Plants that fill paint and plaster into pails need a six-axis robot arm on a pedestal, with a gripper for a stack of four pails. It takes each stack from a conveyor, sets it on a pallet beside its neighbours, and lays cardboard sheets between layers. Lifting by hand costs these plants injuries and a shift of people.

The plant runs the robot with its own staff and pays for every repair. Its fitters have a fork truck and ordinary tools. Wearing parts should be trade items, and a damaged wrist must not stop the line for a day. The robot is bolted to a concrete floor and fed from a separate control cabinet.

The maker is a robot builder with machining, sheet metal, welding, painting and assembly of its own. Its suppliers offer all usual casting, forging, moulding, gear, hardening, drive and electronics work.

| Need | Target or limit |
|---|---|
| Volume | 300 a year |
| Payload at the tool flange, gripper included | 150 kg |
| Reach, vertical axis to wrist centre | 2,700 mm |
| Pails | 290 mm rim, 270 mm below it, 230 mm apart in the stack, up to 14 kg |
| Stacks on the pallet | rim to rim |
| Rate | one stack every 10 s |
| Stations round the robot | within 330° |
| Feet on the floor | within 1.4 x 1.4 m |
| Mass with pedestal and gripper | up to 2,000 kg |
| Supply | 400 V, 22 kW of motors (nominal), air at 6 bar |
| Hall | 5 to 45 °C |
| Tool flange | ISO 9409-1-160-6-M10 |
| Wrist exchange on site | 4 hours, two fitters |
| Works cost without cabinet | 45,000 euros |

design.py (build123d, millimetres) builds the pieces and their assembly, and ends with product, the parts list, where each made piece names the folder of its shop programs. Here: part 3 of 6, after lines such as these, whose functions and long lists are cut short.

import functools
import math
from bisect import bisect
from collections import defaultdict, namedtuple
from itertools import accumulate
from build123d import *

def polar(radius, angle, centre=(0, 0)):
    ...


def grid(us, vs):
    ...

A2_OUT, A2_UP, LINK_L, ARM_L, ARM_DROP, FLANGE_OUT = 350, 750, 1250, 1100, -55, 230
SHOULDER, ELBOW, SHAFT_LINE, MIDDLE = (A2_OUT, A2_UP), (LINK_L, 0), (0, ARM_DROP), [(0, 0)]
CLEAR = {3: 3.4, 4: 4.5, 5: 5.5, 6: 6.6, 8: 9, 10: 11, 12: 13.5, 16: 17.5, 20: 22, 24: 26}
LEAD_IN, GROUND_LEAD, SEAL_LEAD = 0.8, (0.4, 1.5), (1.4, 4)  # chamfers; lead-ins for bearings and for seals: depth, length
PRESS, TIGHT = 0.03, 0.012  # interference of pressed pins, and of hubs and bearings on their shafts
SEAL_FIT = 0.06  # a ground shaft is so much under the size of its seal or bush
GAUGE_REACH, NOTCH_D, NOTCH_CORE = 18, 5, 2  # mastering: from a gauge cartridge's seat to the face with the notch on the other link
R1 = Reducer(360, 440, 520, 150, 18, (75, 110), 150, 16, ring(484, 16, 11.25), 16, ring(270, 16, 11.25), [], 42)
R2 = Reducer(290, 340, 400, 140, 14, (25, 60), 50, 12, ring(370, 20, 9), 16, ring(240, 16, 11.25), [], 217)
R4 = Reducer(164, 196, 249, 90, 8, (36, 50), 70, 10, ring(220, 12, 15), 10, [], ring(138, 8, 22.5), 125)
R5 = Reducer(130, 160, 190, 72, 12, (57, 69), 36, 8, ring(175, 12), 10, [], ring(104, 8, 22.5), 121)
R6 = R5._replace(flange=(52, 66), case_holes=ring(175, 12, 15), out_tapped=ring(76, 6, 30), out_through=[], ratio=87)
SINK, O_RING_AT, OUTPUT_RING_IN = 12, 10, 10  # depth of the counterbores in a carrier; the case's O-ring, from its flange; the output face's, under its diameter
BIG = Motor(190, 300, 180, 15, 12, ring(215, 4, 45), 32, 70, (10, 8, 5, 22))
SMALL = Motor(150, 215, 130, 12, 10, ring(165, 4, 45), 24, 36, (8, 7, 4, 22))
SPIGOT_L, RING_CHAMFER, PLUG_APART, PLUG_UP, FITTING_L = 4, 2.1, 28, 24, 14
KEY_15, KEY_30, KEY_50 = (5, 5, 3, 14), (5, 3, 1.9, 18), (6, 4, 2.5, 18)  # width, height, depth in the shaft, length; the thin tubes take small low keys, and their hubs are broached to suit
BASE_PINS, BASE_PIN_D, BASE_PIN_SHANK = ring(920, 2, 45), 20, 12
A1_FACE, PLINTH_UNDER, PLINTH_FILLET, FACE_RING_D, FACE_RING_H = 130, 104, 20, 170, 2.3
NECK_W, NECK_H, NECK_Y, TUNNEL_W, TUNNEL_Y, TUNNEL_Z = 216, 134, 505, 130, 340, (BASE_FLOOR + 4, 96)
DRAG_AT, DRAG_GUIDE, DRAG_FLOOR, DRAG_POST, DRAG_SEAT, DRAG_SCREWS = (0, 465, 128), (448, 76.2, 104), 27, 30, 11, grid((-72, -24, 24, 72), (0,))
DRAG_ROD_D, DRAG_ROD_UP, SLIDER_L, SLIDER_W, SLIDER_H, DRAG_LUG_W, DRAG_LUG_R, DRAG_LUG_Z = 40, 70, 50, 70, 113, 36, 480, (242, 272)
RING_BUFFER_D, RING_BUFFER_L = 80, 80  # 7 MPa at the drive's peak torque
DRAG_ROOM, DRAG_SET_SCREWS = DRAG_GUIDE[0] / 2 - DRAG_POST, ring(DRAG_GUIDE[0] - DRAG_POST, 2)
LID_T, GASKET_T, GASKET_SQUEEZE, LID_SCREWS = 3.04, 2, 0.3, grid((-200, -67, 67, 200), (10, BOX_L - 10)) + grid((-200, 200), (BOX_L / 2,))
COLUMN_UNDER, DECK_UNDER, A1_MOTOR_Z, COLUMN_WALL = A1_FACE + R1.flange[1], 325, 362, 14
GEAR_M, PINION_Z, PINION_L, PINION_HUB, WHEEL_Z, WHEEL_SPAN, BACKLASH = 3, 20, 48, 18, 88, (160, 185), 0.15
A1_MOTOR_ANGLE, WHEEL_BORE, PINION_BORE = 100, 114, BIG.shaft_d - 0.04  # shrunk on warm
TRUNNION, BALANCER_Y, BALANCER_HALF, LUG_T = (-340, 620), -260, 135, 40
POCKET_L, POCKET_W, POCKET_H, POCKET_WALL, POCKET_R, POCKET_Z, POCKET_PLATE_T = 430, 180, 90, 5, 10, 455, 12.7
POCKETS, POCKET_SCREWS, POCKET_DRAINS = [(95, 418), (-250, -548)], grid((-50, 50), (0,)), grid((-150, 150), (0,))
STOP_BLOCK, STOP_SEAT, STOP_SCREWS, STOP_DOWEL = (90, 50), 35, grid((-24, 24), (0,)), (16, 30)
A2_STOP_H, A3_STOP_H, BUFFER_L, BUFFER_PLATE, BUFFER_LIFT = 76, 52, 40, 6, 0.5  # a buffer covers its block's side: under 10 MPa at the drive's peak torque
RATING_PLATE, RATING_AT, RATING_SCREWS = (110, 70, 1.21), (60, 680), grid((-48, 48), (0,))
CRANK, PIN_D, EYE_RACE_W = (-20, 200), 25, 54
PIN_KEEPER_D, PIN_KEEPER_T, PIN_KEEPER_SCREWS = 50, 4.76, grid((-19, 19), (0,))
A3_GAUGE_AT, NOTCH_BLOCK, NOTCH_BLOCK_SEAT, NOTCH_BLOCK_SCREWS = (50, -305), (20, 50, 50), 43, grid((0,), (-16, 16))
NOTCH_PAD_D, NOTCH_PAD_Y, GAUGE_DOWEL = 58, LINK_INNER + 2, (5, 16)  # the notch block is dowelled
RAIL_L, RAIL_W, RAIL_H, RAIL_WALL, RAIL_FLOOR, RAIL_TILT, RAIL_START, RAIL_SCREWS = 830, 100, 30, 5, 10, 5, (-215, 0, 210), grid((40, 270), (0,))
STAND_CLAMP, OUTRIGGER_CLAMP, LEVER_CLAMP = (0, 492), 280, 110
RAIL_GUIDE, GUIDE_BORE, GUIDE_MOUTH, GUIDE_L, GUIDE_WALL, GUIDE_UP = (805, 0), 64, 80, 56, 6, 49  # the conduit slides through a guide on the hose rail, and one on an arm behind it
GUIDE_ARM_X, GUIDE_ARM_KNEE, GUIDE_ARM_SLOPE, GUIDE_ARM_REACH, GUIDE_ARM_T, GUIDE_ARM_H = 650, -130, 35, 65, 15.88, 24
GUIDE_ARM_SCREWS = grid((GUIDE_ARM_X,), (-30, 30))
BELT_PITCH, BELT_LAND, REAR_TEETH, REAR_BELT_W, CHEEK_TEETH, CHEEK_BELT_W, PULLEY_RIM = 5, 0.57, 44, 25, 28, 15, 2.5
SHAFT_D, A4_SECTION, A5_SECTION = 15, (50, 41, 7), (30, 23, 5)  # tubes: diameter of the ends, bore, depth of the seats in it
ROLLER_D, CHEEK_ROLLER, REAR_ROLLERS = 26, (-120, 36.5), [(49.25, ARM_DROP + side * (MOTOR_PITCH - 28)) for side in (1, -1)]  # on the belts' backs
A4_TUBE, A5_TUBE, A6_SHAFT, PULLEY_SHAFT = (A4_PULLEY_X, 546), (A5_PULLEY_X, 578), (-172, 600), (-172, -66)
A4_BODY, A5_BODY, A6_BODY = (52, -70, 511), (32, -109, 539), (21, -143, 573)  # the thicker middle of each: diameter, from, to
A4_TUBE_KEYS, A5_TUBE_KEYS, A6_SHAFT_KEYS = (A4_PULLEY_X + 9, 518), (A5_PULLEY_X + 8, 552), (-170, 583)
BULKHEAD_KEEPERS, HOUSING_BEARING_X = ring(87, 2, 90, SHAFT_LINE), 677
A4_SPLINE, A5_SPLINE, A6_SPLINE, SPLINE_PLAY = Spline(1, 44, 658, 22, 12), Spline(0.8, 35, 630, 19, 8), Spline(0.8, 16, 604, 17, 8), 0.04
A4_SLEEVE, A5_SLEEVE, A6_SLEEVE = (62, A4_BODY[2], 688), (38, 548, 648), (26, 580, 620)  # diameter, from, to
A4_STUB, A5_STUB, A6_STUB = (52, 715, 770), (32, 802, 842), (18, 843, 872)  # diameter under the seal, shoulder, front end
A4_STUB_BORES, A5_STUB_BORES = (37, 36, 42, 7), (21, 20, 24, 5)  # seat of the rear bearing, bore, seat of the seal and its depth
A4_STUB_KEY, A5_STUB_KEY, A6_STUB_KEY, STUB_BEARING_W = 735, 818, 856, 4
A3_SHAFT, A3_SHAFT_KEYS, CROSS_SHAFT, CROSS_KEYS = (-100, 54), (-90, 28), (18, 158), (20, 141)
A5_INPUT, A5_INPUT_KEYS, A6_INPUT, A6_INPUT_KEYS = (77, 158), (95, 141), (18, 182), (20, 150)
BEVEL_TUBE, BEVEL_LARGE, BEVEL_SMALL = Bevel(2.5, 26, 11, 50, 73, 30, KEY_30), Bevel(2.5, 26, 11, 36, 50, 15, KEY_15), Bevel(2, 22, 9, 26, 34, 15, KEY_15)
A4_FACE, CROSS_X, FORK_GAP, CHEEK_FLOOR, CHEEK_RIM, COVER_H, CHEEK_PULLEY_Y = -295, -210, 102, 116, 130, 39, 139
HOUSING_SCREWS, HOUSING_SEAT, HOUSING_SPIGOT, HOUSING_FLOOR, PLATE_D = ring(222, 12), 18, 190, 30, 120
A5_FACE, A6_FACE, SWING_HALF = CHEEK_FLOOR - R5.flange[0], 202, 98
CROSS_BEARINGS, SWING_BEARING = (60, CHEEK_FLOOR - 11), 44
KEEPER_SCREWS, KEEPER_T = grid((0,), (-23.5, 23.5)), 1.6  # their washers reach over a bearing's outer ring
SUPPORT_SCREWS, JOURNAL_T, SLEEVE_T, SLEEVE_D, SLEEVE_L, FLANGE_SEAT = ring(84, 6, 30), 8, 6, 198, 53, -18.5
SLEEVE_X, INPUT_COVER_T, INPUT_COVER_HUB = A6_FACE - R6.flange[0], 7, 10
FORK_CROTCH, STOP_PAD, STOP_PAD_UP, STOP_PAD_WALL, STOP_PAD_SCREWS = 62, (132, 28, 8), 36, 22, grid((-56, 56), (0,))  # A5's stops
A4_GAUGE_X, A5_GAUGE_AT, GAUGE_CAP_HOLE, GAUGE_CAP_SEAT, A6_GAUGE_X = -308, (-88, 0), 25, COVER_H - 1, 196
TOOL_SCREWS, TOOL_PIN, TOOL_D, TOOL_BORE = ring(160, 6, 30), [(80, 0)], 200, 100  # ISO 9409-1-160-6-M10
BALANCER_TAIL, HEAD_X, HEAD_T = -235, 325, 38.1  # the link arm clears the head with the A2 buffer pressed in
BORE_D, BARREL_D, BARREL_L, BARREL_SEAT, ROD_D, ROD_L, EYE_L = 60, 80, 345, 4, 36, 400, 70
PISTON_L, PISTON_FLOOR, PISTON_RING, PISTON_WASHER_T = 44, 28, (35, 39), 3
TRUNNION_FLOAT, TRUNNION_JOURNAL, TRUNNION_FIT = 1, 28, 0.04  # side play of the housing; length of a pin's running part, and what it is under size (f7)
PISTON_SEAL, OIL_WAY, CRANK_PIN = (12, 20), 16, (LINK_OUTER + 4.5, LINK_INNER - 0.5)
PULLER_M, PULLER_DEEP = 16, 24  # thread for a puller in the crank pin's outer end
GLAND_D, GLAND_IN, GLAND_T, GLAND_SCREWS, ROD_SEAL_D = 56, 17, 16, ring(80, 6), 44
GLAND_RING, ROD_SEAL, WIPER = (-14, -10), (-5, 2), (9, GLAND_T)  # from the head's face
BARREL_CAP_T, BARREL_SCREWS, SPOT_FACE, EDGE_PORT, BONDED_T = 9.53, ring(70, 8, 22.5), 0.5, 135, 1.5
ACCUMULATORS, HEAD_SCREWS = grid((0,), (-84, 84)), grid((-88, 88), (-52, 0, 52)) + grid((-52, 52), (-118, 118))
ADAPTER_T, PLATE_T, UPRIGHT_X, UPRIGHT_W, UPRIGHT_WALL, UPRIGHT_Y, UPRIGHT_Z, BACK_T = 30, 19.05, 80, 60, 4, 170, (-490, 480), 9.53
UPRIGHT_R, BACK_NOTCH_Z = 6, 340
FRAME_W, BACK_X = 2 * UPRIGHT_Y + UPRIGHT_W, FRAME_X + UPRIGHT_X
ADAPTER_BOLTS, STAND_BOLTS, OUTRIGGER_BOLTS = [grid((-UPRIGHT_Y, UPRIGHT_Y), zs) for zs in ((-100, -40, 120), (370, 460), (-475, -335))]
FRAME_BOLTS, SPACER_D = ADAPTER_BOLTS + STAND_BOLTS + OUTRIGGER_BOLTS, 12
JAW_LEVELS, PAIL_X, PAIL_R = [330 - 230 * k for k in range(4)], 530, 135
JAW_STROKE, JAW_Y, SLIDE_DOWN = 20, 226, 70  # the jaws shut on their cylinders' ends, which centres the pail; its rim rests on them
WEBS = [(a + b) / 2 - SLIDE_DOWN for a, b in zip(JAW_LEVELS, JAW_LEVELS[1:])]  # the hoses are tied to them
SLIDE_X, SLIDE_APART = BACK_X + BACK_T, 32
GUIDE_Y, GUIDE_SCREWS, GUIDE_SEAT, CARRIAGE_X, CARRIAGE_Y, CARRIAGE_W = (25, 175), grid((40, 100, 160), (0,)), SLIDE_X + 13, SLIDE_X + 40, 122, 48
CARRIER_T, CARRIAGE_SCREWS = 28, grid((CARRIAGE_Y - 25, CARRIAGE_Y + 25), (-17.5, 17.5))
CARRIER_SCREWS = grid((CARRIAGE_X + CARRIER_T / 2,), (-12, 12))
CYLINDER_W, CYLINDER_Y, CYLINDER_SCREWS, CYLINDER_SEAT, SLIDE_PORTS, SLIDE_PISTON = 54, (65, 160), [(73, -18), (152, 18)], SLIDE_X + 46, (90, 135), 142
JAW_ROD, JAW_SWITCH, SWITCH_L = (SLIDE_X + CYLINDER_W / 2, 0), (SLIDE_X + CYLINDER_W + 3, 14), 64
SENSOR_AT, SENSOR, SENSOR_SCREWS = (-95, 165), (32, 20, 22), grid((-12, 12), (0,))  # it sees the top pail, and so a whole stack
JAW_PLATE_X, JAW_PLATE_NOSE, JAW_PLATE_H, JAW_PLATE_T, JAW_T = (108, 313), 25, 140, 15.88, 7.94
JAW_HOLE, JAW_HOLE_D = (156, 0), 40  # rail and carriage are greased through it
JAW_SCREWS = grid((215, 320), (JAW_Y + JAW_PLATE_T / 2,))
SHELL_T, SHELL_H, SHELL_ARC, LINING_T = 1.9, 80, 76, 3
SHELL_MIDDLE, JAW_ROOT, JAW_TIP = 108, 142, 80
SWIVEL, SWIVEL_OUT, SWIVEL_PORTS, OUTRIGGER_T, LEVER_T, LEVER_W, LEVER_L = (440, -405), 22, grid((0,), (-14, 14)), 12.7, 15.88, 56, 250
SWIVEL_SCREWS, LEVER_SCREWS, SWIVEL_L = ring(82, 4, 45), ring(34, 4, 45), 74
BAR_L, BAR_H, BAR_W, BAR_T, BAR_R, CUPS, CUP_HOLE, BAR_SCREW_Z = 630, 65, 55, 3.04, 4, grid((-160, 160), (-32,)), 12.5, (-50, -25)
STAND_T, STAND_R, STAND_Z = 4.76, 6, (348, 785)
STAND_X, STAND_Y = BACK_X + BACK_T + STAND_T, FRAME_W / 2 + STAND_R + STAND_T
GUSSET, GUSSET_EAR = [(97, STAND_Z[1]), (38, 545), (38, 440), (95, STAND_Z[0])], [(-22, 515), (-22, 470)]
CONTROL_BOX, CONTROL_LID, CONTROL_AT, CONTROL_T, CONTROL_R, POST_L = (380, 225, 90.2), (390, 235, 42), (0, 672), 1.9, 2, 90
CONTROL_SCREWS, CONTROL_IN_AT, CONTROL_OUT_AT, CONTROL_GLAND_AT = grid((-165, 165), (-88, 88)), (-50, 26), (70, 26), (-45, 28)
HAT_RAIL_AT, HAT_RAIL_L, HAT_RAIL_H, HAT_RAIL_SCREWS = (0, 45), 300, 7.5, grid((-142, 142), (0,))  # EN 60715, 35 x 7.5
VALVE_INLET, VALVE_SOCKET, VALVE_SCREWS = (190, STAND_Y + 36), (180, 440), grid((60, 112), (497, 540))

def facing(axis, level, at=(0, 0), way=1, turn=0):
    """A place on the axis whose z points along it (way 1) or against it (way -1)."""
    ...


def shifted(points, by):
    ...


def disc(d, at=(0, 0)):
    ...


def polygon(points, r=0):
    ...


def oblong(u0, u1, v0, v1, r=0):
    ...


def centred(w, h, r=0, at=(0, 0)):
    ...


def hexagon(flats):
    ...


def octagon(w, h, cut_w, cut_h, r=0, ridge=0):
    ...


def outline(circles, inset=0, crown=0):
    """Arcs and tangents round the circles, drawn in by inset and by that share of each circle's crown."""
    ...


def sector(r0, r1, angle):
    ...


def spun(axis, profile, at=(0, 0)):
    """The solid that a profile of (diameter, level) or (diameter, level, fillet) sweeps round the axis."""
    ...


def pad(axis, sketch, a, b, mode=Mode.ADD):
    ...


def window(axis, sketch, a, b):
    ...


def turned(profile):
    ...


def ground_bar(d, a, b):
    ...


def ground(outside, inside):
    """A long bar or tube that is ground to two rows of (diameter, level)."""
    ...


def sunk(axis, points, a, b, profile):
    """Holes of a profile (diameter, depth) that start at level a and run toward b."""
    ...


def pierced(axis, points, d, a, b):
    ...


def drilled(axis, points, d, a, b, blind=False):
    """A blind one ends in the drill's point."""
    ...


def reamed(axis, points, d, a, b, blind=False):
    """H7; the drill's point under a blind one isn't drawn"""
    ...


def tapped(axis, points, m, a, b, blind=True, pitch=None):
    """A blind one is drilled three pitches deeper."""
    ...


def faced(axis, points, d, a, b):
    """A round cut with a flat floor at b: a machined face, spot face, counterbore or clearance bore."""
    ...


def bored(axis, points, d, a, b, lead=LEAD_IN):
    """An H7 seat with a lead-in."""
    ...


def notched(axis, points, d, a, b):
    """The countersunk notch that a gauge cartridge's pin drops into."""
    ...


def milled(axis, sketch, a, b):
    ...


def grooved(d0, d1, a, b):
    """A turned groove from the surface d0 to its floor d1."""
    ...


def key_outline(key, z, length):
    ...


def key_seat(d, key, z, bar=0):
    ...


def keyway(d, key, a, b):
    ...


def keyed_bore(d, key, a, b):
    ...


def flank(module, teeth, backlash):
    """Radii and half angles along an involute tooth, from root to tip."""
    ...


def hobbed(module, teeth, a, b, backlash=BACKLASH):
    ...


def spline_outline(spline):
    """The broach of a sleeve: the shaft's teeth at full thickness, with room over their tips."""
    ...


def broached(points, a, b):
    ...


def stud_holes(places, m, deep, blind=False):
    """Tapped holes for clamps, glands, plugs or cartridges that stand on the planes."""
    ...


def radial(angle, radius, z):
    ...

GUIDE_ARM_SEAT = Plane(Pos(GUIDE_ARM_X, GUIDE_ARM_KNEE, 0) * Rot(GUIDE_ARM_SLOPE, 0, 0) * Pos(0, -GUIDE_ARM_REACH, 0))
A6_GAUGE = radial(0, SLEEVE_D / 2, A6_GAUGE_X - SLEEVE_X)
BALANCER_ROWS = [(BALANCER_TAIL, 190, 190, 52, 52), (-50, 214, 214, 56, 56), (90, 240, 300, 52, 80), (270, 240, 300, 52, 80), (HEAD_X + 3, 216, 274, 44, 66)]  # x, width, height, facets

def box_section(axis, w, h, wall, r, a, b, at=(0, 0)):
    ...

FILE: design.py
def make_stop_guide():
    (length, width, height), stock = DRAG_GUIDE, 2
    with BuildPart() as guide:
        pad("y", oblong(-length / 2, length / 2, -stock, height), -width / 2, width / 2)
        window("y", oblong(-DRAG_ROOM, DRAG_ROOM, DRAG_FLOOR + stock, 2 * height), -width / 2, width / 2)
        milled("z", centred(NECK_W + 40, width + 30, 12), -stock, 0)
        milled("z", centred(2 * (DRAG_ROOM - RING_BUFFER_L / 2), width + 30, 12), DRAG_FLOOR + stock, DRAG_FLOOR)
        faced("z", DRAG_SCREWS, 26, DRAG_FLOOR, DRAG_SEAT)
        drilled("z", DRAG_SCREWS, CLEAR[16], DRAG_SEAT, 0)
        for side in (-1, 1):
            bored("x", [(0, DRAG_ROD_UP)], DRAG_ROD_D, side * length / 2, side * (DRAG_ROOM - 1))
        tapped("z", DRAG_SET_SCREWS, 8, height, DRAG_ROD_UP + DRAG_ROD_D / 2 - 2, blind=False)
    return guide.part


def plain_rod(d, length, lead):
    ground([(d - 2 * lead[0], 0), (d, lead[1]), (d, length - lead[1]), (d - 2 * lead[0], length)], [(0, 0), (0, length)])


def make_stop_rod():
    with BuildPart() as rod:
        plain_rod(DRAG_ROD_D - SEAL_FIT, DRAG_GUIDE[0], GROUND_LEAD)
    return rod.part


def make_stop_slider():
    """Its foot keeps it upright over the guide's floor."""
    with BuildPart() as slider:
        pad("z", centred(SLIDER_L, SLIDER_W), DRAG_FLOOR + 0.5, DRAG_FLOOR + SLIDER_H)
        bored("x", [(0, DRAG_ROD_UP)], DRAG_ROD_D, SLIDER_L / 2, -SLIDER_L / 2 - 0.5)
    return slider.part


def make_rating_plate():
    with BuildPart() as plate:
        pad("z", centred(*RATING_PLATE[:2], 4), 0, RATING_PLATE[2])
        pierced("z", RATING_SCREWS, CLEAR[3], 0, RATING_PLATE[2])
    return plate.part


def make_pinion():
    tip = GEAR_M * (PINION_Z + 2)
    with BuildPart() as pinion:
        turned([(PINION_BORE + 2, 0), (48, 0), (48, PINION_HUB), (tip, PINION_HUB), (tip, PINION_L), (PINION_BORE + 2, PINION_L), (PINION_BORE, PINION_L - 1), (PINION_BORE, 1)])
        hobbed(GEAR_M, PINION_Z, PINION_HUB, PINION_L)
        keyway(BIG.shaft_d, BIG.key, 0, PINION_L)
    return pinion.part


def make_fork_pocket():
    with BuildPart() as pocket:
        box_section("x", POCKET_W, POCKET_H, POCKET_WALL, POCKET_R, -POCKET_L / 2, POCKET_L / 2, (0, POCKET_H / 2))
        milled("z", centred(190, 90, 10), POCKET_H, POCKET_H - POCKET_WALL - 1)
        drilled("z", POCKET_SCREWS, CLEAR[16], 0, POCKET_WALL)
        drilled("z", POCKET_DRAINS, 8, 0, POCKET_H)
    return pocket.part


def make_pocket_plate():
    """Spreads the screws' pull over the floor of a fork pocket"""
    with BuildPart() as plate:
        pad("z", centred(160, 156, 8), 0, POCKET_PLATE_T)
        pierced("z", POCKET_SCREWS, CLEAR[16], 0, POCKET_PLATE_T)
    return plate.part


def stop_block(height):
    length, width = STOP_BLOCK
    with BuildPart() as block:
        pad("z", centred(length, width), 0, height)
        drilled("z", STOP_SCREWS, CLEAR[16], height, 0)
        faced("z", STOP_SCREWS, 26, height, STOP_SEAT)
        reamed("z", MIDDLE, STOP_DOWEL[0], 0, STOP_DOWEL[1] / 2 + 1, blind=True)
        tapped("y", [(0, height / 2 + BUFFER_LIFT)], 8, width / 2, -width / 2, blind=False)
    return block.part


def make_stop_block():
    return stop_block(A3_STOP_H)


def make_tall_stop_block():
    return stop_block(A2_STOP_H)


def make_stop_pad():
    with BuildPart() as piece:
        pad("z", centred(*STOP_PAD[:2], 5), 0, STOP_PAD[2])
        pierced("z", STOP_PAD_SCREWS, CLEAR[6], 0, STOP_PAD[2])
    return piece.part


def make_notch_block():
    height = NOTCH_BLOCK[2]
    with BuildPart() as block:
        pad("z", centred(*NOTCH_BLOCK[:2]), 0, height)
        faced("z", NOTCH_BLOCK_SCREWS, 11, height, NOTCH_BLOCK_SEAT)
        drilled("z", NOTCH_BLOCK_SCREWS, CLEAR[6], NOTCH_BLOCK_SEAT, 0)
        notched("z", MIDDLE, NOTCH_D, height, height - 4)
        reamed("z", MIDDLE, GAUGE_DOWEL[0], 0, GAUGE_DOWEL[1] / 2 + 1, blind=True)
    return block.part

def make_hose_rail():
    with BuildPart() as rail:
        pad("x", oblong(-RAIL_W / 2, RAIL_W / 2, 0, RAIL_H), 0, RAIL_L)
        window("x", oblong(RAIL_WALL - RAIL_W / 2, RAIL_W / 2 - RAIL_WALL, RAIL_FLOOR, RAIL_H), 0, RAIL_L)
        drilled("z", RAIL_SCREWS, CLEAR[10], 0, RAIL_FLOOR)
        drilled("z", GUIDE_ARM_SCREWS, CLEAR[8], 0, RAIL_FLOOR)
        tapped("z", [RAIL_GUIDE], 8, 0, RAIL_FLOOR, blind=False)
    return rail.part


def make_guide_arm():
    """Screwed under the hose rail; it carries the guide that turns the conduit down into its loop"""
    top = [(RAIL_W / 2, 0), (GUIDE_ARM_KNEE, 0), polar(GUIDE_ARM_REACH + 20, 180 + GUIDE_ARM_SLOPE, (GUIDE_ARM_KNEE, 0))]
    below = [polar(GUIDE_ARM_H, GUIDE_ARM_SLOPE - 90, top[-1]), (GUIDE_ARM_KNEE + GUIDE_ARM_H * math.tan(math.radians(GUIDE_ARM_SLOPE / 2)), -GUIDE_ARM_H), (RAIL_W / 2, -GUIDE_ARM_H)]
    with BuildPart() as arm:
        pad("x", polygon(top + below, 4), GUIDE_ARM_X - GUIDE_ARM_T / 2, GUIDE_ARM_X + GUIDE_ARM_T / 2)
        tapped("z", GUIDE_ARM_SCREWS, 8, 0, -14)
        tapped(GUIDE_ARM_SEAT, [(0, 0)], 8, 0, -14)
    return arm.part


# ---------------------------------------------------------------- inside the counterbalance
def make_balancer_head():
    _, w, h, cut_w, cut_h = BALANCER_ROWS[-1]
    with BuildPart() as head:
        pad("z", octagon(w, h, cut_w, cut_h, 30), 0, HEAD_T)
        faced("z", MIDDLE, BARREL_D + 0.2, 0, BARREL_SEAT)
        bored("z", MIDDLE, GLAND_D, HEAD_T, BARREL_SEAT - 1, lead=1.5)  # gland and oil gallery
        tapped("z", GLAND_SCREWS, 8, HEAD_T, HEAD_T - 16)
        faced("z", ACCUMULATORS, 32, 0, SPOT_FACE)  # ports to ISO 9974-1
        tapped("z", ACCUMULATORS, 20, SPOT_FACE, 15.5, pitch=1.5)
        faced("z", ACCUMULATORS[:1], 28, HEAD_T, HEAD_T - SPOT_FACE)
        tapped("z", ACCUMULATORS[:1], 16, HEAD_T - SPOT_FACE, 20, blind=False, pitch=1.5)
        drilled("z", HEAD_SCREWS, CLEAR[10], 0, HEAD_T)
        for side in (-1, 1):  # oil ways from the accumulators to the gallery
            faced("y", [(0, OIL_WAY)], 28, side * h / 2, side * EDGE_PORT)
            tapped("y", [(0, OIL_WAY)], 16, side * EDGE_PORT, side * (EDGE_PORT - 14), pitch=1.5)
            drilled("y", [(0, OIL_WAY)], 8, side * (EDGE_PORT - 18), side * 26)
    return head.part


def make_rod_gland():
    """Guides the rod, and holds its seal in a closed groove."""
    d = GLAND_D - 0.04
    with BuildPart() as gland:
        turned([(ROD_D + 2, -GLAND_IN), (d - 2, -GLAND_IN), (d, 1 - GLAND_IN), (d, 0), (98, 0), (98, GLAND_T - 1), (96, GLAND_T), (46, GLAND_T), (45, GLAND_T - 0.5), (45, WIPER[0]), (ROD_D, WIPER[0]), (ROD_D, 1 - GLAND_IN)])
        grooved(d, GLAND_D - 5, *GLAND_RING)
        grooved(ROD_D, ROD_SEAL_D, *ROD_SEAL)
        drilled("z", GLAND_SCREWS, CLEAR[8], GLAND_T, 0)
    return gland.part


def make_balancer_barrel():
    with BuildPart() as barrel:
        ground([(BARREL_D, -BARREL_L), (BARREL_D, BARREL_SEAT)], [(BORE_D + 1.8, -BARREL_L), (BORE_D, SEAL_LEAD[1] - BARREL_L), (BORE_D, BARREL_SEAT)])
        tapped("z", BARREL_SCREWS, 5, -BARREL_L, 12 - BARREL_L)
    return barrel.part


def make_barrel_cap():
    """Stops the piston when the counterbalance is charged off the robot, and vents the room behind it."""
    with BuildPart() as cap:
        pad("z", disc(BARREL_D + 4), 0, BARREL_CAP_T)
        pierced("z", MIDDLE, 42, 0, BARREL_CAP_T)
        drilled("z", BARREL_SCREWS, CLEAR[5], BARREL_CAP_T, 0)
    return cap.part


def make_piston_rod():
    with BuildPart() as rod:
        plain_rod(ROD_D - SEAL_FIT, ROD_L, SEAL_LEAD)
        tapped("z", MIDDLE, 20, 0, 33)
        tapped("z", MIDDLE, 24, ROD_L, ROD_L - 40, pitch=2)
    return rod.part


def make_piston():
    """Its socket centres it on the rod and seals there, so that the screw clamps metal only."""
    d = BORE_D - 0.1
    with BuildPart() as piston:
        turned([(21, 0), (d - 2, 0), (d, 1), (d, PISTON_L - 1), (d - 2, PISTON_L), (ROD_D + 1, PISTON_L), (ROD_D, PISTON_L - 0.5), (ROD_D, PISTON_FLOOR), (21, PISTON_FLOOR)])
        grooved(d, 50, *PISTON_SEAL)
        grooved(ROD_D, ROD_D + 5, *PISTON_RING)
    return piston.part


def pin(d, length):
    with BuildPart() as piece:
        turned([(0, 0), (d - 2, 0), (d, 1), (d, length - 1), (d - 2, length), (0, length)])
    return piece.part


def make_trunnion_pin():
    """Pressed into the column, with a running fit in the bush. Grease goes through it; the nipple's thread takes a puller."""
    length, journal, seat = LUG_T + TRUNNION_JOURNAL - 0.5, PIN_D - TRUNNION_FIT, PIN_D + PRESS
    with BuildPart() as piece:
        turned([(0, 0), (seat - 2 * LEAD_IN, 0), (journal, LEAD_IN), (journal, TRUNNION_JOURNAL), (seat, TRUNNION_JOURNAL + 1), (seat, length - LEAD_IN), (seat - 2 * LEAD_IN, length), (0, length)])
        tapped("z", MIDDLE, 10, length, length - 16, pitch=1)
        drilled("z", MIDDLE, 4.5, length - 18, 0)
    return piece.part


def make_pin_keeper():
    with BuildPart() as keeper:
        pad("z", disc(PIN_KEEPER_D), 0, PIN_KEEPER_T)
        pierced("z", MIDDLE, 17, 0, PIN_KEEPER_T)
        drilled("z", PIN_KEEPER_SCREWS, CLEAR[6], PIN_KEEPER_T, 0)
    return keeper.part


def make_crank_pin():
    with BuildPart() as piece:
        ground_bar(PIN_D + TIGHT, 0, CRANK_PIN[1] - CRANK_PIN[0])
        tapped("z", MIDDLE, PULLER_M, 0, PULLER_DEEP)
    return piece.part


# ---------------------------------------------------------------- drive shafts
def shaft(span, keys, key=KEY_15, d=SHAFT_D):
    """A ground shaft with key seats at the given levels."""
    with BuildPart() as piece:
        ground_bar(d + TIGHT, 0, span[1] - span[0])
        for z in keys:
            key_seat(d, key, z - span[0])
    return piece.part


def long_shaft(span, body, keys, key=KEY_15, d=SHAFT_D, bore=0, seat=0):
    """Only its ends have the press size; a cone at each stops what is pressed on."""
    length, a, b = (z - span[0] for z in (span[1], *body[1:]))
    end, middle, (deep, lead) = d + TIGHT, body[0] - SEAL_FIT, GROUND_LEAD
    outside = [(end - 2 * deep, 0), (end, lead), (end, a), (middle, a + SEAL_LEAD[1]), (middle, b - 0.75 * (body[0] - d)), (end, b), (end, length - lead), (end - 2 * deep, length)]
    inside = [(bore + 1, 0), (bore + 1, seat), (bore, seat), (bore, length - seat), (bore + 1, length - seat), (bore + 1, length)]
    with BuildPart() as piece:
        ground(outside, inside if bore else [(0, 0), (0, length)])
        for z in keys:
            key_seat(d, key, z - span[0], body[0])
    return piece.part


def make_a3_input_shaft():
    return shaft(A3_SHAFT, A3_SHAFT_KEYS, BIG.key, BIG.shaft_d)


def make_a4_drive_tube():
    return long_shaft(A4_TUBE, A4_BODY, A4_TUBE_KEYS, KEY_50, *A4_SECTION)


def make_a5_drive_tube():
    return long_shaft(A5_TUBE, A5_BODY, A5_TUBE_KEYS, KEY_30, *A5_SECTION)


def make_a6_drive_shaft():
    return long_shaft(A6_SHAFT, A6_BODY, A6_SHAFT_KEYS)


def stub_shaft(spline, stub, key_x, key=KEY_15, d=SHAFT_D, bores=None, bearing_w=STUB_BEARING_W):
    """Spline, relief for the hob, bearing seat, a cone that leads the seal onto its track, and the keyed end."""
    shoulder, length = (x - spline.start for x in stub[1:])
    tip, end, track, (deep, lead) = spline.module * (spline.teeth + 2), d + TIGHT, stub[0] - SEAL_FIT, GROUND_LEAD
    neck = spline.length + spline.relief
    seat = [(end, neck + 1), (end, neck + 1 + bearing_w)] if bearing_w else [(d - 2, neck + 1)]
    outside = [(tip - 2, 0), (tip, 1), (tip, neck), *seat, (track, seat[-1][1] + SEAL_LEAD[1]), (track, shoulder - lead), (end, shoulder), (end, length - lead), (end - 2 * deep, length)]
    inside = [(0, 0), (0, length)]
    if bores:
        rear, bore, front, front_l = bores
        inside = [(rear, 0), (rear, STUB_BEARING_W), (bore, STUB_BEARING_W), (bore, length - front_l), (front, length - front_l), (front, length)]
    with BuildPart() as piece:
        ground(outside, inside)
        grooved(tip, spline.module * (spline.teeth - 3), spline.length, neck)
        hobbed(spline.module, spline.teeth, 0, spline.length, SPLINE_PLAY)
        key_seat(d, key, key_x - spline.start)
    return piece.part


def make_a4_stub_tube():
    return stub_shaft(A4_SPLINE, A4_STUB, A4_STUB_KEY, KEY_50, A4_SECTION[0], A4_STUB_BORES, bearing_w=0)


def make_a5_stub_tube():
    return stub_shaft(A5_SPLINE, A5_STUB, A5_STUB_KEY, KEY_30, A5_SECTION[0], A5_STUB_BORES)


def make_a6_stub_shaft():
    return stub_shaft(A6_SPLINE, A6_STUB, A6_STUB_KEY)


def splined_sleeve(spline, sizes, key=KEY_15, bore=SHAFT_D, journal=0):
    """Pressed and keyed onto a long shaft. Its spline is greased, and both broaches go right through."""
    d, start, end = sizes
    length, teeth_from, minor = end - start, spline.start - start, spline.module * (spline.teeth - 1.6)
    teeth_to, mouth, shoulder = teeth_from + spline.length - 1, minor + 6 * spline.module, HOUSING_BEARING_X - start
    front = [(d, length - 0.5), (d - 1, length)]
    if journal:
        front = [(d, shoulder), (journal + TIGHT, shoulder), (journal + TIGHT, length - LEAD_IN), (journal - 2 * LEAD_IN, length), (mouth, length)]
    with BuildPart() as piece:
        turned([(bore + 1, 0), (d - 1, 0), (d, 0.5), *front, (mouth, teeth_to), (minor, teeth_to - 1.5), (minor, teeth_from), (bore, teeth_from), (bore, 0.5)])
        broached(spline_outline(spline), 0, length)
        keyway(bore, key, 0, length)
    return piece.part


def make_a4_splined_sleeve():
    return splined_sleeve(A4_SPLINE, A4_SLEEVE, KEY_50, A4_SECTION[0], BEARINGS["61812"][0])


def make_a5_splined_sleeve():
    return splined_sleeve(A5_SPLINE, A5_SLEEVE, KEY_30, A5_SECTION[0])


def make_a6_splined_sleeve():
    return splined_sleeve(A6_SPLINE, A6_SLEEVE)


def make_pulley_shaft():
    return shaft(PULLEY_SHAFT, (A6_SHAFT_KEYS[0], A5_TUBE_KEYS[0], A4_TUBE_KEYS[0]))


def make_cross_shaft():
    return shaft(CROSS_SHAFT, CROSS_KEYS)


def make_a5_input_shaft():
    return shaft(A5_INPUT, A5_INPUT_KEYS)


def make_a6_input_shaft():
    return shaft(A6_INPUT, A6_INPUT_KEYS)


def make_bearing_plate():
    """Centres the fork on the A4 reducer and carries the A5 tube."""
    d = PLATE_D - 0.04
    with BuildPart() as plate:
        turned([(48, -6), (d - 2, -6), (d, -5), (d, 9), (d - 2, 10), (56.6, 10), (55, 9.2), (55, -3), (48, -3)])
    return plate.part


def make_bearing_spacer():
    length = CROSS_BEARINGS[1] - CROSS_BEARINGS[0] - 11
    with BuildPart() as spacer:
        turned([(28, 0), (33.9, 0), (34.9, 0.5), (34.9, length - 0.5), (33.9, length), (28, length)])
    return spacer.part


def make_swing_journal():
    """Carries the swing body in the right cheek; z = 0 lies on the cheek's floor."""
    shoulder = CHEEK_FLOOR - SWING_HALF
    with BuildPart() as journal:
        turned([(36.6, -JOURNAL_T), (100, -JOURNAL_T), (102, 1 - JOURNAL_T), (102, 0), (59.96, 0), (59.96, shoulder - 1), (58, shoulder), (50 + TIGHT, shoulder), (50 + TIGHT, shoulder + 16),
                (48, shoulder + 17), (28, shoulder + 17), (28, 11 - JOURNAL_T), (35, 11 - JOURNAL_T), (35, 0.8 - JOURNAL_T)])
        drilled("z", SUPPORT_SCREWS, CLEAR[8], -JOURNAL_T, 0)
        tapped("z", KEEPER_SCREWS, 6, -JOURNAL_T, 12 - JOURNAL_T)
    return journal.part


def make_input_cover():
    """Shuts the A5 reducer's oil off from the belt room."""
    d, bore, t, hub = R5.flange_d + 1, R5.case_d, INPUT_COVER_T, INPUT_COVER_HUB
    with BuildPart() as cover:
        turned([(bore + 2 * RING_CHAMFER, 0), (d, 0), (d, t), (40, t), (36, hub), (25, hub), (24, hub - 0.5), (24, hub - 5), (19, hub - 5), (19, t - 3), (bore, t - 3), (bore, RING_CHAMFER)])
        drilled("z", R5.case_holes, CLEAR[R5.case_m], t, 0)
    return cover.part


def make_nose_sleeve():
    with BuildPart() as sleeve:
        turned([(R6.case_d + 0.4, 0), (SLEEVE_D - 2, 0), (SLEEVE_D, 1), (SLEEVE_D, SLEEVE_L - 1), (SLEEVE_D - 2, SLEEVE_L), (190, SLEEVE_L), (190, SLEEVE_T), (R6.case_d + 0.4, SLEEVE_T)])
        drilled("z", R6.case_holes, CLEAR[R6.case_m], 0, SLEEVE_T)
        stud_holes([A6_GAUGE], 8, 5)
    return sleeve.part


def make_tool_flange():
    """ISO 9409-1-160-6-M10; z = 0 is its face. Its own screws lie below the floor of the centring recess."""
    back, hub, rim = A6_FACE - FLANGE_OUT, SLEEVE_D - 2 * GAUGE_REACH, SLEEVE_X + SLEEVE_L + 1 - FLANGE_OUT
    with BuildPart() as flange:
        turned([(TOOL_BORE + 2, 0), (TOOL_D - 2, 0), (TOOL_D, -1), (TOOL_D, rim + 1), (TOOL_D - 2, rim), (hub, rim), (hub, back - 10), (hub - 2, back - 11), (R6.out_d + 1.6, back - 11),
                (R6.out_d, back - 10.2), (R6.out_d, back), (50, back), (50, FLANGE_SEAT), (94, FLANGE_SEAT), (94, -8), (TOOL_BORE, -8), (TOOL_BORE, -1)])
        drilled("z", R6.out_tapped, CLEAR[10], FLANGE_SEAT, back)
        tapped("z", TOOL_SCREWS, 10, 0, -17)
        notched(radial(0, hub / 2, A6_GAUGE_X - FLANGE_OUT), MIDDLE, NOTCH_D, 0, -4)
        reamed("z", TOOL_PIN, 10, 0, -10, blind=True)
    return flange.part


# ---------------------------------------------------------------- gripper
def make_adapter_disc():
    with BuildPart() as adapter:
        turned([(93, -6), (TOOL_BORE - 2, -6), (TOOL_BORE - 0.04, -5), (TOOL_BORE - 0.04, 0), (190, 0), (190, ADAPTER_T - 1), (188, ADAPTER_T), (120, ADAPTER_T), (120, 8), (93, 8)])
        drilled("z", TOOL_SCREWS, CLEAR[10], ADAPTER_T, 0)
        reamed("z", TOOL_PIN, 10, 0, ADAPTER_T)
    return adapter.part


def make_adapter_plate():
    with BuildPart() as plate:
        pad("z", centred(FRAME_W, 280, 10), 0, PLATE_T)
        pierced("z", MIDDLE, 120, 0, PLATE_T)
        window("z", [centred(40, 170, 15, (side * 120, 0)) for side in (-1, 1)], 0, PLATE_T)
        drilled("z", TOOL_SCREWS, CLEAR[10], PLATE_T, 0)
        drilled("z", ADAPTER_BOLTS, CLEAR[8], PLATE_T, 0)
    return plate.part


def make_upright():
    with BuildPart() as upright:
        box_section("z", UPRIGHT_X, UPRIGHT_W, UPRIGHT_WALL, UPRIGHT_R, *UPRIGHT_Z)
        for side, d in ((1, CLEAR[8]), (-1, SPACER_D + 0.5)):  # spacers go in from behind
            drilled("x", [(0, z) for y, z in FRAME_BOLTS if y > 0], d, side * UPRIGHT_X / 2, side * (UPRIGHT_X / 2 - UPRIGHT_WALL))
    return upright.part


def make_back_plate():
    with BuildPart() as plate:
        pad("z", oblong(-FRAME_W / 2, FRAME_W / 2, *UPRIGHT_Z, 8), 0, BACK_T)
        window("z", oblong(UPRIGHT_W - FRAME_W / 2, FRAME_W / 2 - UPRIGHT_W, BACK_NOTCH_Z, STAND_Z[1], 20), 0, BACK_T)
        window("z", [centred(60, 80, 20, (-40, WEBS[0]))] + [centred(116, 80, 20, at) for at in grid((-68, 68), WEBS)[1:]], 0, BACK_T)
        pierced("z", FRAME_BOLTS, 9.6, 0, BACK_T)
        for holes, up in ((GUIDE_SCREWS, SLIDE_APART), (CYLINDER_SCREWS, -SLIDE_APART)):
            tapped("z", [(side * y, level - SLIDE_DOWN + up + side * z) for y, z in holes for side in (-1, 1) for level in JAW_LEVELS], 6, BACK_T, 0, blind=False)
        tapped("z", shifted(SENSOR_SCREWS, SENSOR_AT), 3, BACK_T, 0, blind=False)
    return plate.part


def channel(axis, half, deep, t, r, a, b):
    """Sheet folded to a U whose back lies on z = 0."""
    top = oblong(-2 * half, 2 * half, deep, 3 * deep)
    pad(axis, (oblong(-half, half, 0, 2 * deep, r + t) - oblong(t - half, half - t, t, 3 * deep, r) - top).face(), a, b)


def make_box_stand():
    """z = 0 is the face of the web; x points to the right, y up and z backward."""
    with BuildPart() as stand:
        channel("y", STAND_Y, 180, STAND_T, STAND_R, *STAND_Z)
        for side, edge in ((1, GUSSET), (-1, GUSSET[:2] + GUSSET_EAR + GUSSET[2:])):
            window("x", polygon(on_gusset([*edge, (-60, STAND_Z[0]), (-60, STAND_Z[1])])), 0, side * STAND_Y)
        fillet(stand.edges().filter_by(Axis.X).filter_by_position(Axis.Z, 30, 180), 10)
        window("z", [centred(240, 160, 25, CONTROL_AT), centred(280, 160, 25, (0, 460))], 0, STAND_T)
        pierced("z", STAND_BOLTS, 9.6, 0, STAND_T)
        pierced("z", shifted(CONTROL_SCREWS, CONTROL_AT), CLEAR[6], 0, STAND_T)
        pierced("x", on_gusset(VALVE_SCREWS), CLEAR[6], -STAND_Y, STAND_T - STAND_Y)
        pierced("x", on_gusset([STAND_CLAMP]), 8.4, -STAND_Y, STAND_T - STAND_Y)
        tapped("z", shifted(shifted(HAT_RAIL_SCREWS, HAT_RAIL_AT), CONTROL_AT), 4, 0, STAND_T, blind=False)
    return stand.part


def on_gusset(points):
    return [(z, STAND_X - x) for x, z in points]


def tray(w, h, deep):
    """Four walls are folded up; they meet corner to corner, above a relief."""
    corner = CONTROL_R + CONTROL_T
    for axis, wide, long in (("y", w, h), ("x", h, w)):
        channel(axis, wide / 2, deep, CONTROL_T, CONTROL_R, corner - long / 2, long / 2 - corner)
        walls = [oblong(u, u + CONTROL_T, corner + 2, deep) for u in (-wide / 2, wide / 2 - CONTROL_T)]
        pad(axis, walls, CONTROL_T + 0.3 - long / 2, long / 2 - CONTROL_T - 0.3)


def make_control_box():
    w, h, _ = CONTROL_BOX
    with BuildPart() as box:
        tray(*CONTROL_BOX)
        pierced("z", CONTROL_SCREWS, CLEAR[6], 0, CONTROL_T)
        pierced("z", shifted(HAT_RAIL_SCREWS, HAT_RAIL_AT), CLEAR[4], 0, CONTROL_T)
        pierced("x", [CONTROL_IN_AT], 16.2, w / 2, w / 2 - CONTROL_T)
        pierced("y", [CONTROL_OUT_AT], 16.2, -h / 2, CONTROL_T - h / 2)
        pierced("y", [CONTROL_GLAND_AT], 24.2, -h / 2, CONTROL_T - h / 2)
    return box.part


def make_control_lid():
    with BuildPart() as lid:
        tray(*CONTROL_LID)
        pierced("z", CONTROL_SCREWS, CLEAR[6], 0, CONTROL_T)
    return lid.part


def make_control_gasket():
    w, h, _ = CONTROL_BOX
    with BuildPart() as gasket:
        pad("z", centred(w + 2, h + 2, 2), 0, GASKET_T)
        window("z", centred(w - 16, h - 16, 4), 0, GASKET_T)
    return gasket.part


def make_jaw_carrier():
    with BuildPart() as carrier:
        pad("x", oblong(CARRIAGE_Y - 34, JAW_Y, -CARRIAGE_W / 2, CARRIAGE_W / 2), CARRIAGE_X, CARRIAGE_X + CARRIER_T)
        drilled("x", CARRIAGE_SCREWS, CLEAR[6], CARRIAGE_X + CARRIER_T, CARRIAGE_X)
        tapped("y", CARRIER_SCREWS, 10, JAW_Y, JAW_Y - 27)
    return carrier.part


def make_jaw_plate():
    (rear, front), top, nose = JAW_PLATE_X, JAW_PLATE_H / 2, JAW_PLATE_NOSE
    with BuildPart() as plate:
        pad("y", polygon([(rear, -top), (front, -top), (front, top - 30 - nose), (front + nose, top - 30), (front + nose, top), (rear, top)], 6), JAW_Y, JAW_Y + JAW_PLATE_T)
        pierced("y", [JAW_HOLE], JAW_HOLE_D, JAW_Y, JAW_Y + JAW_PLATE_T)
        drilled("y", shifted(CARRIER_SCREWS, (0, SLIDE_APART)), CLEAR[10], JAW_Y, JAW_Y + JAW_PLATE_T)
        drilled("y", shifted([JAW_ROD], (0, -SLIDE_APART)), CLEAR[8], JAW_Y, JAW_Y + JAW_PLATE_T)
        tapped("z", JAW_SCREWS, 8, JAW_PLATE_H / 2, JAW_PLATE_H / 2 - 20)
    return plate.part


def make_jaw_arm():
    centre, r = (PAIL_X, JAW_STROKE), PAIL_R + LINING_T + SHELL_T
    with BuildPart() as arm:
        pad("z", outline([(*JAW_SCREWS[0], 20), (*polar(r + 20.3, JAW_ROOT, centre), 20), (*centre, -r), (*polar(r + 4.1, JAW_TIP, centre), 4), (*JAW_SCREWS[1], 18)]), 0, JAW_T)
        pierced("z", JAW_SCREWS, CLEAR[8], 0, JAW_T)
    return arm.part


def make_jaw_shell():
    with BuildPart() as shell:
        pad("z", sector(PAIL_R + LINING_T, PAIL_R + LINING_T + SHELL_T, SHELL_ARC), -SHELL_H, 0)
    return shell.part


def make_jaw_lining():
    with BuildPart() as lining:
        pad("z", sector(PAIL_R, PAIL_R + LINING_T, SHELL_ARC), -SHELL_H, 0)
    return lining.part


def make_outrigger():
    (y, z), high = SWIVEL, 86
    with BuildPart() as plate:
        half = [(UPRIGHT_Y + 25, z - high), (y - 60, z - 42), (y + 42, z - 42), (y + 42, z + 42), (y - 60, z + 42), (UPRIGHT_Y + 25, z + high)]
        pad("z", polygon(half + [(-u, v) for u, v in half[::-1]], 8), -OUTRIGGER_T, 0)
        window("z", centred(270, 100, 25, (0, z)), -OUTRIGGER_T, 0)
        pierced("z", [(-y, z), (y, z)], 54, -OUTRIGGER_T, 0)
        drilled("z", OUTRIGGER_BOLTS, CLEAR[8], 0, -OUTRIGGER_T)
        drilled("z", shifted(SWIVEL_SCREWS, (-y, z)) + shifted(SWIVEL_SCREWS, (y, z)), CLEAR[6], 0, -OUTRIGGER_T)
        tapped("z", grid((-OUTRIGGER_CLAMP, OUTRIGGER_CLAMP), (z,)), 8, 0, -OUTRIGGER_T, blind=False)
    return plate.part


def make_swivel_lever():
    with BuildPart() as lever:
        pad("x", oblong(-LEVER_W / 2, LEVER_W / 2, -LEVER_W / 2, LEVER_L - 6, 8), -LEVER_T / 2, LEVER_T / 2)
        window("x", outline([(0, LEVER_CLAMP + 30, 10), (0, LEVER_L - 80, 10)]), -LEVER_T / 2, LEVER_T / 2)
        drilled("x", LEVER_SCREWS, CLEAR[6], LEVER_T / 2, -LEVER_T / 2)
        tapped("x", [(0, LEVER_CLAMP)], 8, LEVER_T / 2, -LEVER_T / 2, blind=False)
        tapped("y", [(0, LEVER_L + z) for z in BAR_SCREW_Z], 6, LEVER_W / 2, LEVER_W / 2 - 16)
    return lever.part


def bar_windows():
    return [centred(w, 26, 4, (side * x, -36)) for x, w in ((265, 70), (185, 60)) for side in (-1, 1)] + [disc(CLEAR[6], (0, z)) for z in BAR_SCREW_Z]


def make_crossbar():
    with BuildPart() as bar:
        pad("x", oblong(-2 * BAR_W, 0, -2 * BAR_H, 0, BAR_R + BAR_T), -BAR_L / 2, BAR_L / 2)
        window("x", oblong(-3 * BAR_W, -BAR_T, -3 * BAR_H, -BAR_T, BAR_R), -BAR_L / 2, BAR_L / 2)
        pad("x", oblong(-BAR_W, 1, -BAR_H, 1), -BAR_L, BAR_L, Mode.INTERSECT)
        window("y", bar_windows(), 0, -BAR_T)
        pierced("z", CUPS, CUP_HOLE, 0, -BAR_T)
    return bar.part


# ---------------------------------------------------------------- standard parts and bought units
HEADS = {3: (5.5, 2.5), 4: (7, 3), 5: (8.5, 4), 6: (10, 5), 8: (13, 6), 10: (16, 8), 12: (18, 10), 16: (24, 14), 20: (30, 17)}  # ISO 4762: head, key
NUTS = {8: (13, 6.8), 12: (18, 10.8), 20: (30, 18)}
BEARINGS = {"6202": (15, 35, 11, 45), "3202": (15, 35, 15.9, 66), "6802": (15, 24, 5, 7), "61806": (30, 42, 7, 26), "6006": (30, 55, 13, 120), "61910": (50, 72, 12, 130), "6010": (50, 80, 16, 260), "61826": (130, 165, 18, 930),
            "6702": (15, 21, STUB_BEARING_W, 3.5), "6706": (30, 37, STUB_BEARING_W, 7), "61812": (60, 78, 10, 110)}


def cap_screw(m, length):
    head, key = HEADS[m]
    with BuildPart() as screw:
        turned([(0, -length), (m - 1, -length), (m, 0.5 - length), (m, 0), (head, 0), (head, 0.9 * m), (head - 0.2 * m, m), (0, m)])
        window("z", hexagon(key), 0.45 * m, m)
    return screw.part


def headless(m, a, b, key):
    """A set screw or taper plug; the taper isn't drawn"""
    with BuildPart() as screw:
        turned([(0, a), (m - 2, a), (m, a + 1), (m, b), (0, b)])
        window("z", hexagon(key), b - 4, b)
    return screw.part


def make_base_bolt():
    with BuildPart() as bolt:
        pad("z", disc(24), -80, 0)
        pad("z", hexagon(36), 0, 15)
    return bolt.part


def relieve(d, high):
    """Cuts a pin's head to a diamond that bears only along y."""
    window("z", [polygon([(side * d / 10, -d / 2), (side * d, -d / 2), (side * d, d / 2), (side * d / 10, d / 2), (side * 3 * d / 8, 0)][::side]) for side in (1, -1)], 0, high)


def make_tool_pin():
    """The flange's bore centres the tool, so this pin only keeps it from turning."""
    with BuildPart() as piece:
        add(Pos(0, 0, -10) * pin(10, 20))
        relieve(10, 10)
    return piece.part


def locating_pin(flattened):
    """DIN 6321, head g6, shank n6. The flattened one bears only along y, so it takes up the error in the holes' pitch."""
    d, shank = BASE_PIN_D - 0.02, BASE_PIN_SHANK + 0.02
    with BuildPart() as piece:
        turned([(0, -12), (shank - 1, -12), (shank, -11), (shank, 0), (d, 0), (d, 19), (d - 3, 25), (0, 25)])
        if flattened:
            relieve(d, 25)
    return piece.part


def nut(m, height):
    return threaded_hexagon(m, NUTS[m][0], height)


def sleeve(bore, d, length):
    with BuildPart() as piece:
        turned([(bore, 0), (d, 0), (d, length), (bore, length)])
    return piece.part


def bearing_ring(seat, split, width):
    """One ring of a ball bearing. The row of balls is a ridge on the inner ring, which runs in the outer ring's groove"""
    with BuildPart() as piece:
        turned([(seat, 0), (split, 0), (split, 0.35 * width), (split + 0.3 * width, width / 2), (split, 0.65 * width), (split, width), (seat, width)])
    return piece.part


def u_cup(bore, d, length):
    """Its two lips face the oil, and stand 0.4 proud of rod and groove."""
    with BuildPart() as piece:
        turned([(bore - 0.8, 0), (bore + 2, 0), ((bore + d) / 2, length - 2), (d - 2, 0), (d + 0.8, 0), (d, length / 2), (d, length), (bore, length), (bore, length / 2)])
    return piece.part


def o_ring(bore, cord):
    with BuildPart() as piece:
        Torus((bore + cord) / 2, cord / 2)
    return piece.part


def parallel_key(key):
    """DIN 6885 A; x = 0 is the floor of its seat."""
    with BuildPart() as piece:
        pad("x", key_outline(key, 0, key[3]), 0, key[1])
    return piece.part


def socket_places(motor):
    """Power and resolver socket: the middle of the mouth, with z the way out."""
    up = motor.square / 2 + PLUG_UP
    if motor is SMALL:
        return [facing("z", -150, (up, side * PLUG_APART)) for side in (-1, 1)]
    if motor is BIG:
        return [facing("x", up + 10, (0, side * PLUG_APART - 118)) for side in (-1, 1)]
    return [facing("y", -20, (up, side * PLUG_APART - 118), -1) for side in (-1, 1)]

def motor_stator(motor):
    half, notch = motor.square / 2, motor.holes[0][0] - 13
    quarter = [(half, notch - 10), (half - 12, notch), (notch + 8, notch), (notch, notch + 8), (notch, half - 12), (notch - 10, half)]
    section = [(u * c - v * s, u * s + v * c) for c, s in ((1, 0), (0, 1), (-1, 0), (0, -1)) for u, v in quarter]
    with BuildPart() as stator:
        pad("z", centred(motor.square, motor.square, 16), -motor.flange_t, 0)
        pad("z", disc(motor.spigot - 0.04), 0, SPIGOT_L)
        pad("z", polygon(section), -motor.flange_t, -50)  # front shield
        pad("z", polygon([(0.97 * u, 0.97 * v) for u, v in section]), -50, 85 - motor.length)  # laminations
        pad("z", polygon(section), 85 - motor.length, 32 - motor.length)  # brake
        pad("z", octagon(1.5 * half, 1.5 * half, 0.4 * half, 0.4 * half, 8), 32 - motor.length, 3 - motor.length)  # resolver cap
        pad("z", disc(36), 3 - motor.length, -motor.length)
        for place in socket_places(motor):
            pad(Plane(place), disc(26), -42, 0)
            pad("x", centred(28, 28, 4, tuple((place * Pos(0, 0, -27)).position)[1:]), half - 8, half + PLUG_UP - 8)
        pierced("z", motor.holes, CLEAR[motor.m], 0, -motor.flange_t)
        add(spun("z", rotor_profile(motor, 0.05)), mode=Mode.SUBTRACT)
    return stator.part


def rotor_profile(motor, gap=0):
    journal, drum, back = motor.shaft_d + 3 + gap, 0.55 * motor.square + 20 * gap, 90 - motor.length - 4 * gap
    return [(0, 20 - motor.length - 20 * gap), (journal, 20 - motor.length - 20 * gap), (journal, back), (drum, back), (drum, 4 * gap - 45), (journal, 4 * gap - 45), (journal, SPIGOT_L), (0, SPIGOT_L)]


def motor_rotor(motor):
    with BuildPart() as rotor:
        turned(rotor_profile(motor))
        pad("z", disc(motor.shaft_d), SPIGOT_L, motor.shaft_l)
        pad("x", key_outline(motor.key, motor.shaft_l * 0.35, motor.shaft_l * 0.6), 0, motor.shaft_d / 2 + motor.key[1] - motor.key[2])
    return rotor.part


def carrier_profile(gear, gap=0):
    """The carrier's outside, waisted between its two main bearings."""
    d, a, b = gear.out_d - 0.04 + gap, gear.case_from + 14 + gap, gear.length - 14 - gap
    return [(gear.bore, 0), (d - 1.6, 0), (d, 0.8), (d, a), (d - 8, a), (d - 8, b), (d, b), (d, gear.length), (gear.bore, gear.length)]


def reducer_case(gear):
    d = gear.case_d - 0.04
    with BuildPart() as case:
        turned([(gear.out_d - 20, gear.case_from), (d, gear.case_from), (d, gear.flange[0]), (gear.flange_d, gear.flange[0]), (gear.flange_d, gear.flange[1]), (d, gear.flange[1]), (d, gear.length - 1),
                (d - 2, gear.length), (gear.out_d - 20, gear.length)])
        add(spun("z", carrier_profile(gear, 0.06)), mode=Mode.SUBTRACT)
        pierced("z", gear.case_holes, CLEAR[gear.case_m], *gear.flange)
        if gear is R4:
            notched("x", [(0, A4_FACE - A4_GAUGE_X)], NOTCH_D, d / 2, d / 2 - 4)
        if gear not in (R5, R6):
            grooved(d, gear.case_d - 5, gear.flange[1] + O_RING_AT - 2.1, gear.flange[1] + O_RING_AT + 2.1)
    return case.part


def reducer_carrier(gear):
    with BuildPart() as carrier:
        turned(carrier_profile(gear))
        grooved(gear.bore, gear.bore + 9, gear.length - 30.1, gear.length - 19.9)
        if gear.out_tapped:
            pierced("z", gear.out_tapped, gear.out_m, 0, 2.2 * gear.out_m)
        if gear.out_through:
            pierced("z", gear.out_through, CLEAR[gear.out_m], 0, gear.length)
            pierced("z", gear.out_through, 17.5, gear.length, gear.length - SINK)
            grooved(gear.out_d - OUTPUT_RING_IN - 0.7, gear.out_d - OUTPUT_RING_IN + 4.7, 0, 1.5)
        if gear is R4:
            pierced("z", MIDDLE, PLATE_D, 0, 6)
        elif gear is R6:
            pad("z", disc(gear.bore), 0, 8)  # sealing cap
    return carrier.part


def reducer_input(gear, bore, key):
    d, end = gear.bore - 0.06, gear.length + (32 if gear is R2 else 0)
    with BuildPart() as hub:
        turned([(0, 14), (d, 14), (d, gear.length - 30), (d + 8, gear.length - 30), (d + 8, gear.length - 20), (d, gear.length - 20), (d, end), (0, end)])
        keyed_bore(bore, key, 14, end)
    return hub.part


def make_centre_gear():
    d, tip, (a, b), seat = R1.bore - 0.06, GEAR_M * (WHEEL_Z + 2), WHEEL_SPAN, DECK_UNDER - A1_FACE
    with BuildPart() as gear:
        turned([(WHEEL_BORE, 60), (d, 60), (d, R1.length - 30), (d + 8, R1.length - 30), (d + 8, R1.length - 20), (d, R1.length - 20), (d, a), (tip, a), (tip, b), (140, b), (140, seat), (130, seat),
                (130, seat + 17), (WHEEL_BORE, seat + 17)])
        hobbed(GEAR_M, WHEEL_Z, a, b)
    return gear.part


def bevel_gear(gear):
    """A mitre gear with its apex at the origin; the teeth are drawn on the back cone."""
    cone_l = gear.module * gear.teeth / math.sqrt(2)
    toe, side = 1 - gear.face / cone_l, flank(gear.module, gear.teeth * math.sqrt(2), BACKLASH)
    side = [(side[0][0] - 0.5, side[0][1])] + side

    def on_back_cone(r, half):
        return Vector(*polar(r / math.sqrt(2), half * math.sqrt(2)), (2 * cone_l - r) / math.sqrt(2))
    with BuildPart() as piece:
        root = on_back_cone(side[1][0], 0)
        turned([(0, root.Z * toe), (2 * root.X * toe, root.Z * toe), (2 * root.X, root.Z), (2 * root.X - 4, root.Z + 2), (gear.hub, root.Z + 2), (gear.hub, gear.back), (0, gear.back)])
        heel = Plane(on_back_cone(0, 0), (1, 0, -1), (1, 0, 1))
        points = [heel.from_local_coords(polar(r, way * half)) for way in (-1, 1) for r, half in side[::-way]]
        tooth = Solid.make_loft([Wire.make_polygon([p * f for p in points]) for f in (toe + 0.01, 0.995)], ruled=True)
        add([Rot(0, 0, 360 * k / gear.teeth) * tooth for k in range(gear.teeth)])
        keyed_bore(gear.bore, gear.key, 0, gear.back)
        if gear is BEVEL_TUBE:  # seat of the A6 shaft's front bearing
            pierced("z", MIDDLE, 35, 0, ARM_L + CROSS_X - A6_STUB[1])
    return piece.part


def toothed(point, count, half, deep):
    """A closed row of round teeth; point(s, h) lies s along the pitch line and h outside it."""
    edges = []
    for s in (k * BELT_PITCH for k in range(count)):
        edges.append(Edge.make_three_point_arc(point(s - half, -BELT_LAND), point(s, -BELT_LAND - deep), point(s + half, -BELT_LAND)))
        edges.append(Edge.make_line(point(s + half, -BELT_LAND), point(s + BELT_PITCH - half, -BELT_LAND)))
    return Face(Wire(edges))


def pulley(teeth, belt_w, bore, key, flanged):
    r, width = teeth * BELT_PITCH / math.tau, belt_w + 2 * PULLEY_RIM
    with BuildPart() as piece:
        pad("z", toothed(lambda s, h: polar(r + h, math.degrees(s / r)), teeth, 1.8, 2.2), 0, width)
        for z in (0, width - 1.5) * flanged:
            pad("z", disc(2 * r + 5), z, z + 1.5)
        keyed_bore(bore, key, 0, width)
    return piece.part


def belt(teeth, width, apart):
    r = teeth * BELT_PITCH / math.tau
    half_way = apart + math.pi * r

    def point(s, h):
        back, s = divmod(s % (2 * half_way), half_way)
        u, v = (s, r + h) if s < apart else polar(r + h, 90 - math.degrees((s - apart) / r), (apart, 0))
        return (apart - u, -v) if back == 1 else (u, v)
    with BuildPart() as piece:
        pad("z", outline([(0, 0, r + 1.2), (apart, 0, r + 1.2)]), PULLEY_RIM, PULLEY_RIM + width)
        window("z", toothed(point, round(2 * half_way / BELT_PITCH), 1.5, 2), 0, width + 2 * PULLEY_RIM)
    return piece.part


def coupling(d, length, step, motor, bore, key):
    with BuildPart() as piece:
        turned([(0, 0), (d - 2, 0), (d, 1), (d, length - 1), (d - 2, length), (0, length)])
        keyed_bore(motor.shaft_d, motor.key, 0, step)
        keyed_bore(bore, key, step, length)
    return piece.part


def tension_roller(reach):
    """Its eccentric is turned to set the belt; pin and running ring are drawn as one"""
    with BuildPart() as roller:
        add(stud_part(8, 14, [(16, 0), (16, reach - 28), (ROLLER_D, reach - 28), (ROLLER_D, reach)]))
        window("z", hexagon(5), reach - 4, reach)
    return roller.part


def stud_part(m, stud, profile, flats=0, high=0):
    """A turned part that stands on z = 0 with its thread below, and may have a hexagon."""
    with BuildPart() as piece:
        turned([(0, -stud), (m, -stud), (m, 0), *profile, (0, profile[-1][1])])
        if flats:
            pad("z", hexagon(flats), 0, high)
    return piece.part


def block_buffer(height):
    """Its face plate spreads the lug's force; plates and cushion are drawn as one"""
    with BuildPart() as buffer:
        pad("z", centred(STOP_BLOCK[0], height, 3), 0, BUFFER_L)
        sunk("z", MIDDLE, 0, BUFFER_L, [(CLEAR[8], 0), (CLEAR[8], BUFFER_PLATE), (15, BUFFER_PLATE), (15, BUFFER_L)])
    return buffer.part


def make_rod_eye():
    """z runs along the rod from its end face."""
    with BuildPart() as eye:
        turned([(0, -34), (24, -34), (24, 0), (ROD_D - 2, 0), (ROD_D - 2, EYE_L - 36), (0, EYE_L - 36)])
        pad("x", disc(90, (0, EYE_L)), -18, 18)
        pierced("x", [(0, EYE_L)], 50.06, -18, 18)
    return eye.part


def make_eye_race():
    half = EYE_RACE_W / 2
    with BuildPart() as race:
        turned([(PIN_D, -half), (56, -half), (56, -18.1), (50, -18.1), (50, 18.1), (56, 18.1), (56, half), (PIN_D, half)])
    return race.part


def make_gauge_cartridge():
    """A spring keeps its pin clear of the other link until the probe is screwed on."""
    with BuildPart() as cartridge:
        add(stud_part(8, 8, [(13, 0), (13, 10), (13.8, 10), (13.8, 20)], 14, 6))
        turned([(0, 1.5 - GAUGE_REACH), (4, 3.5 - GAUGE_REACH), (4, -8), (0, -8)])
    return cartridge.part
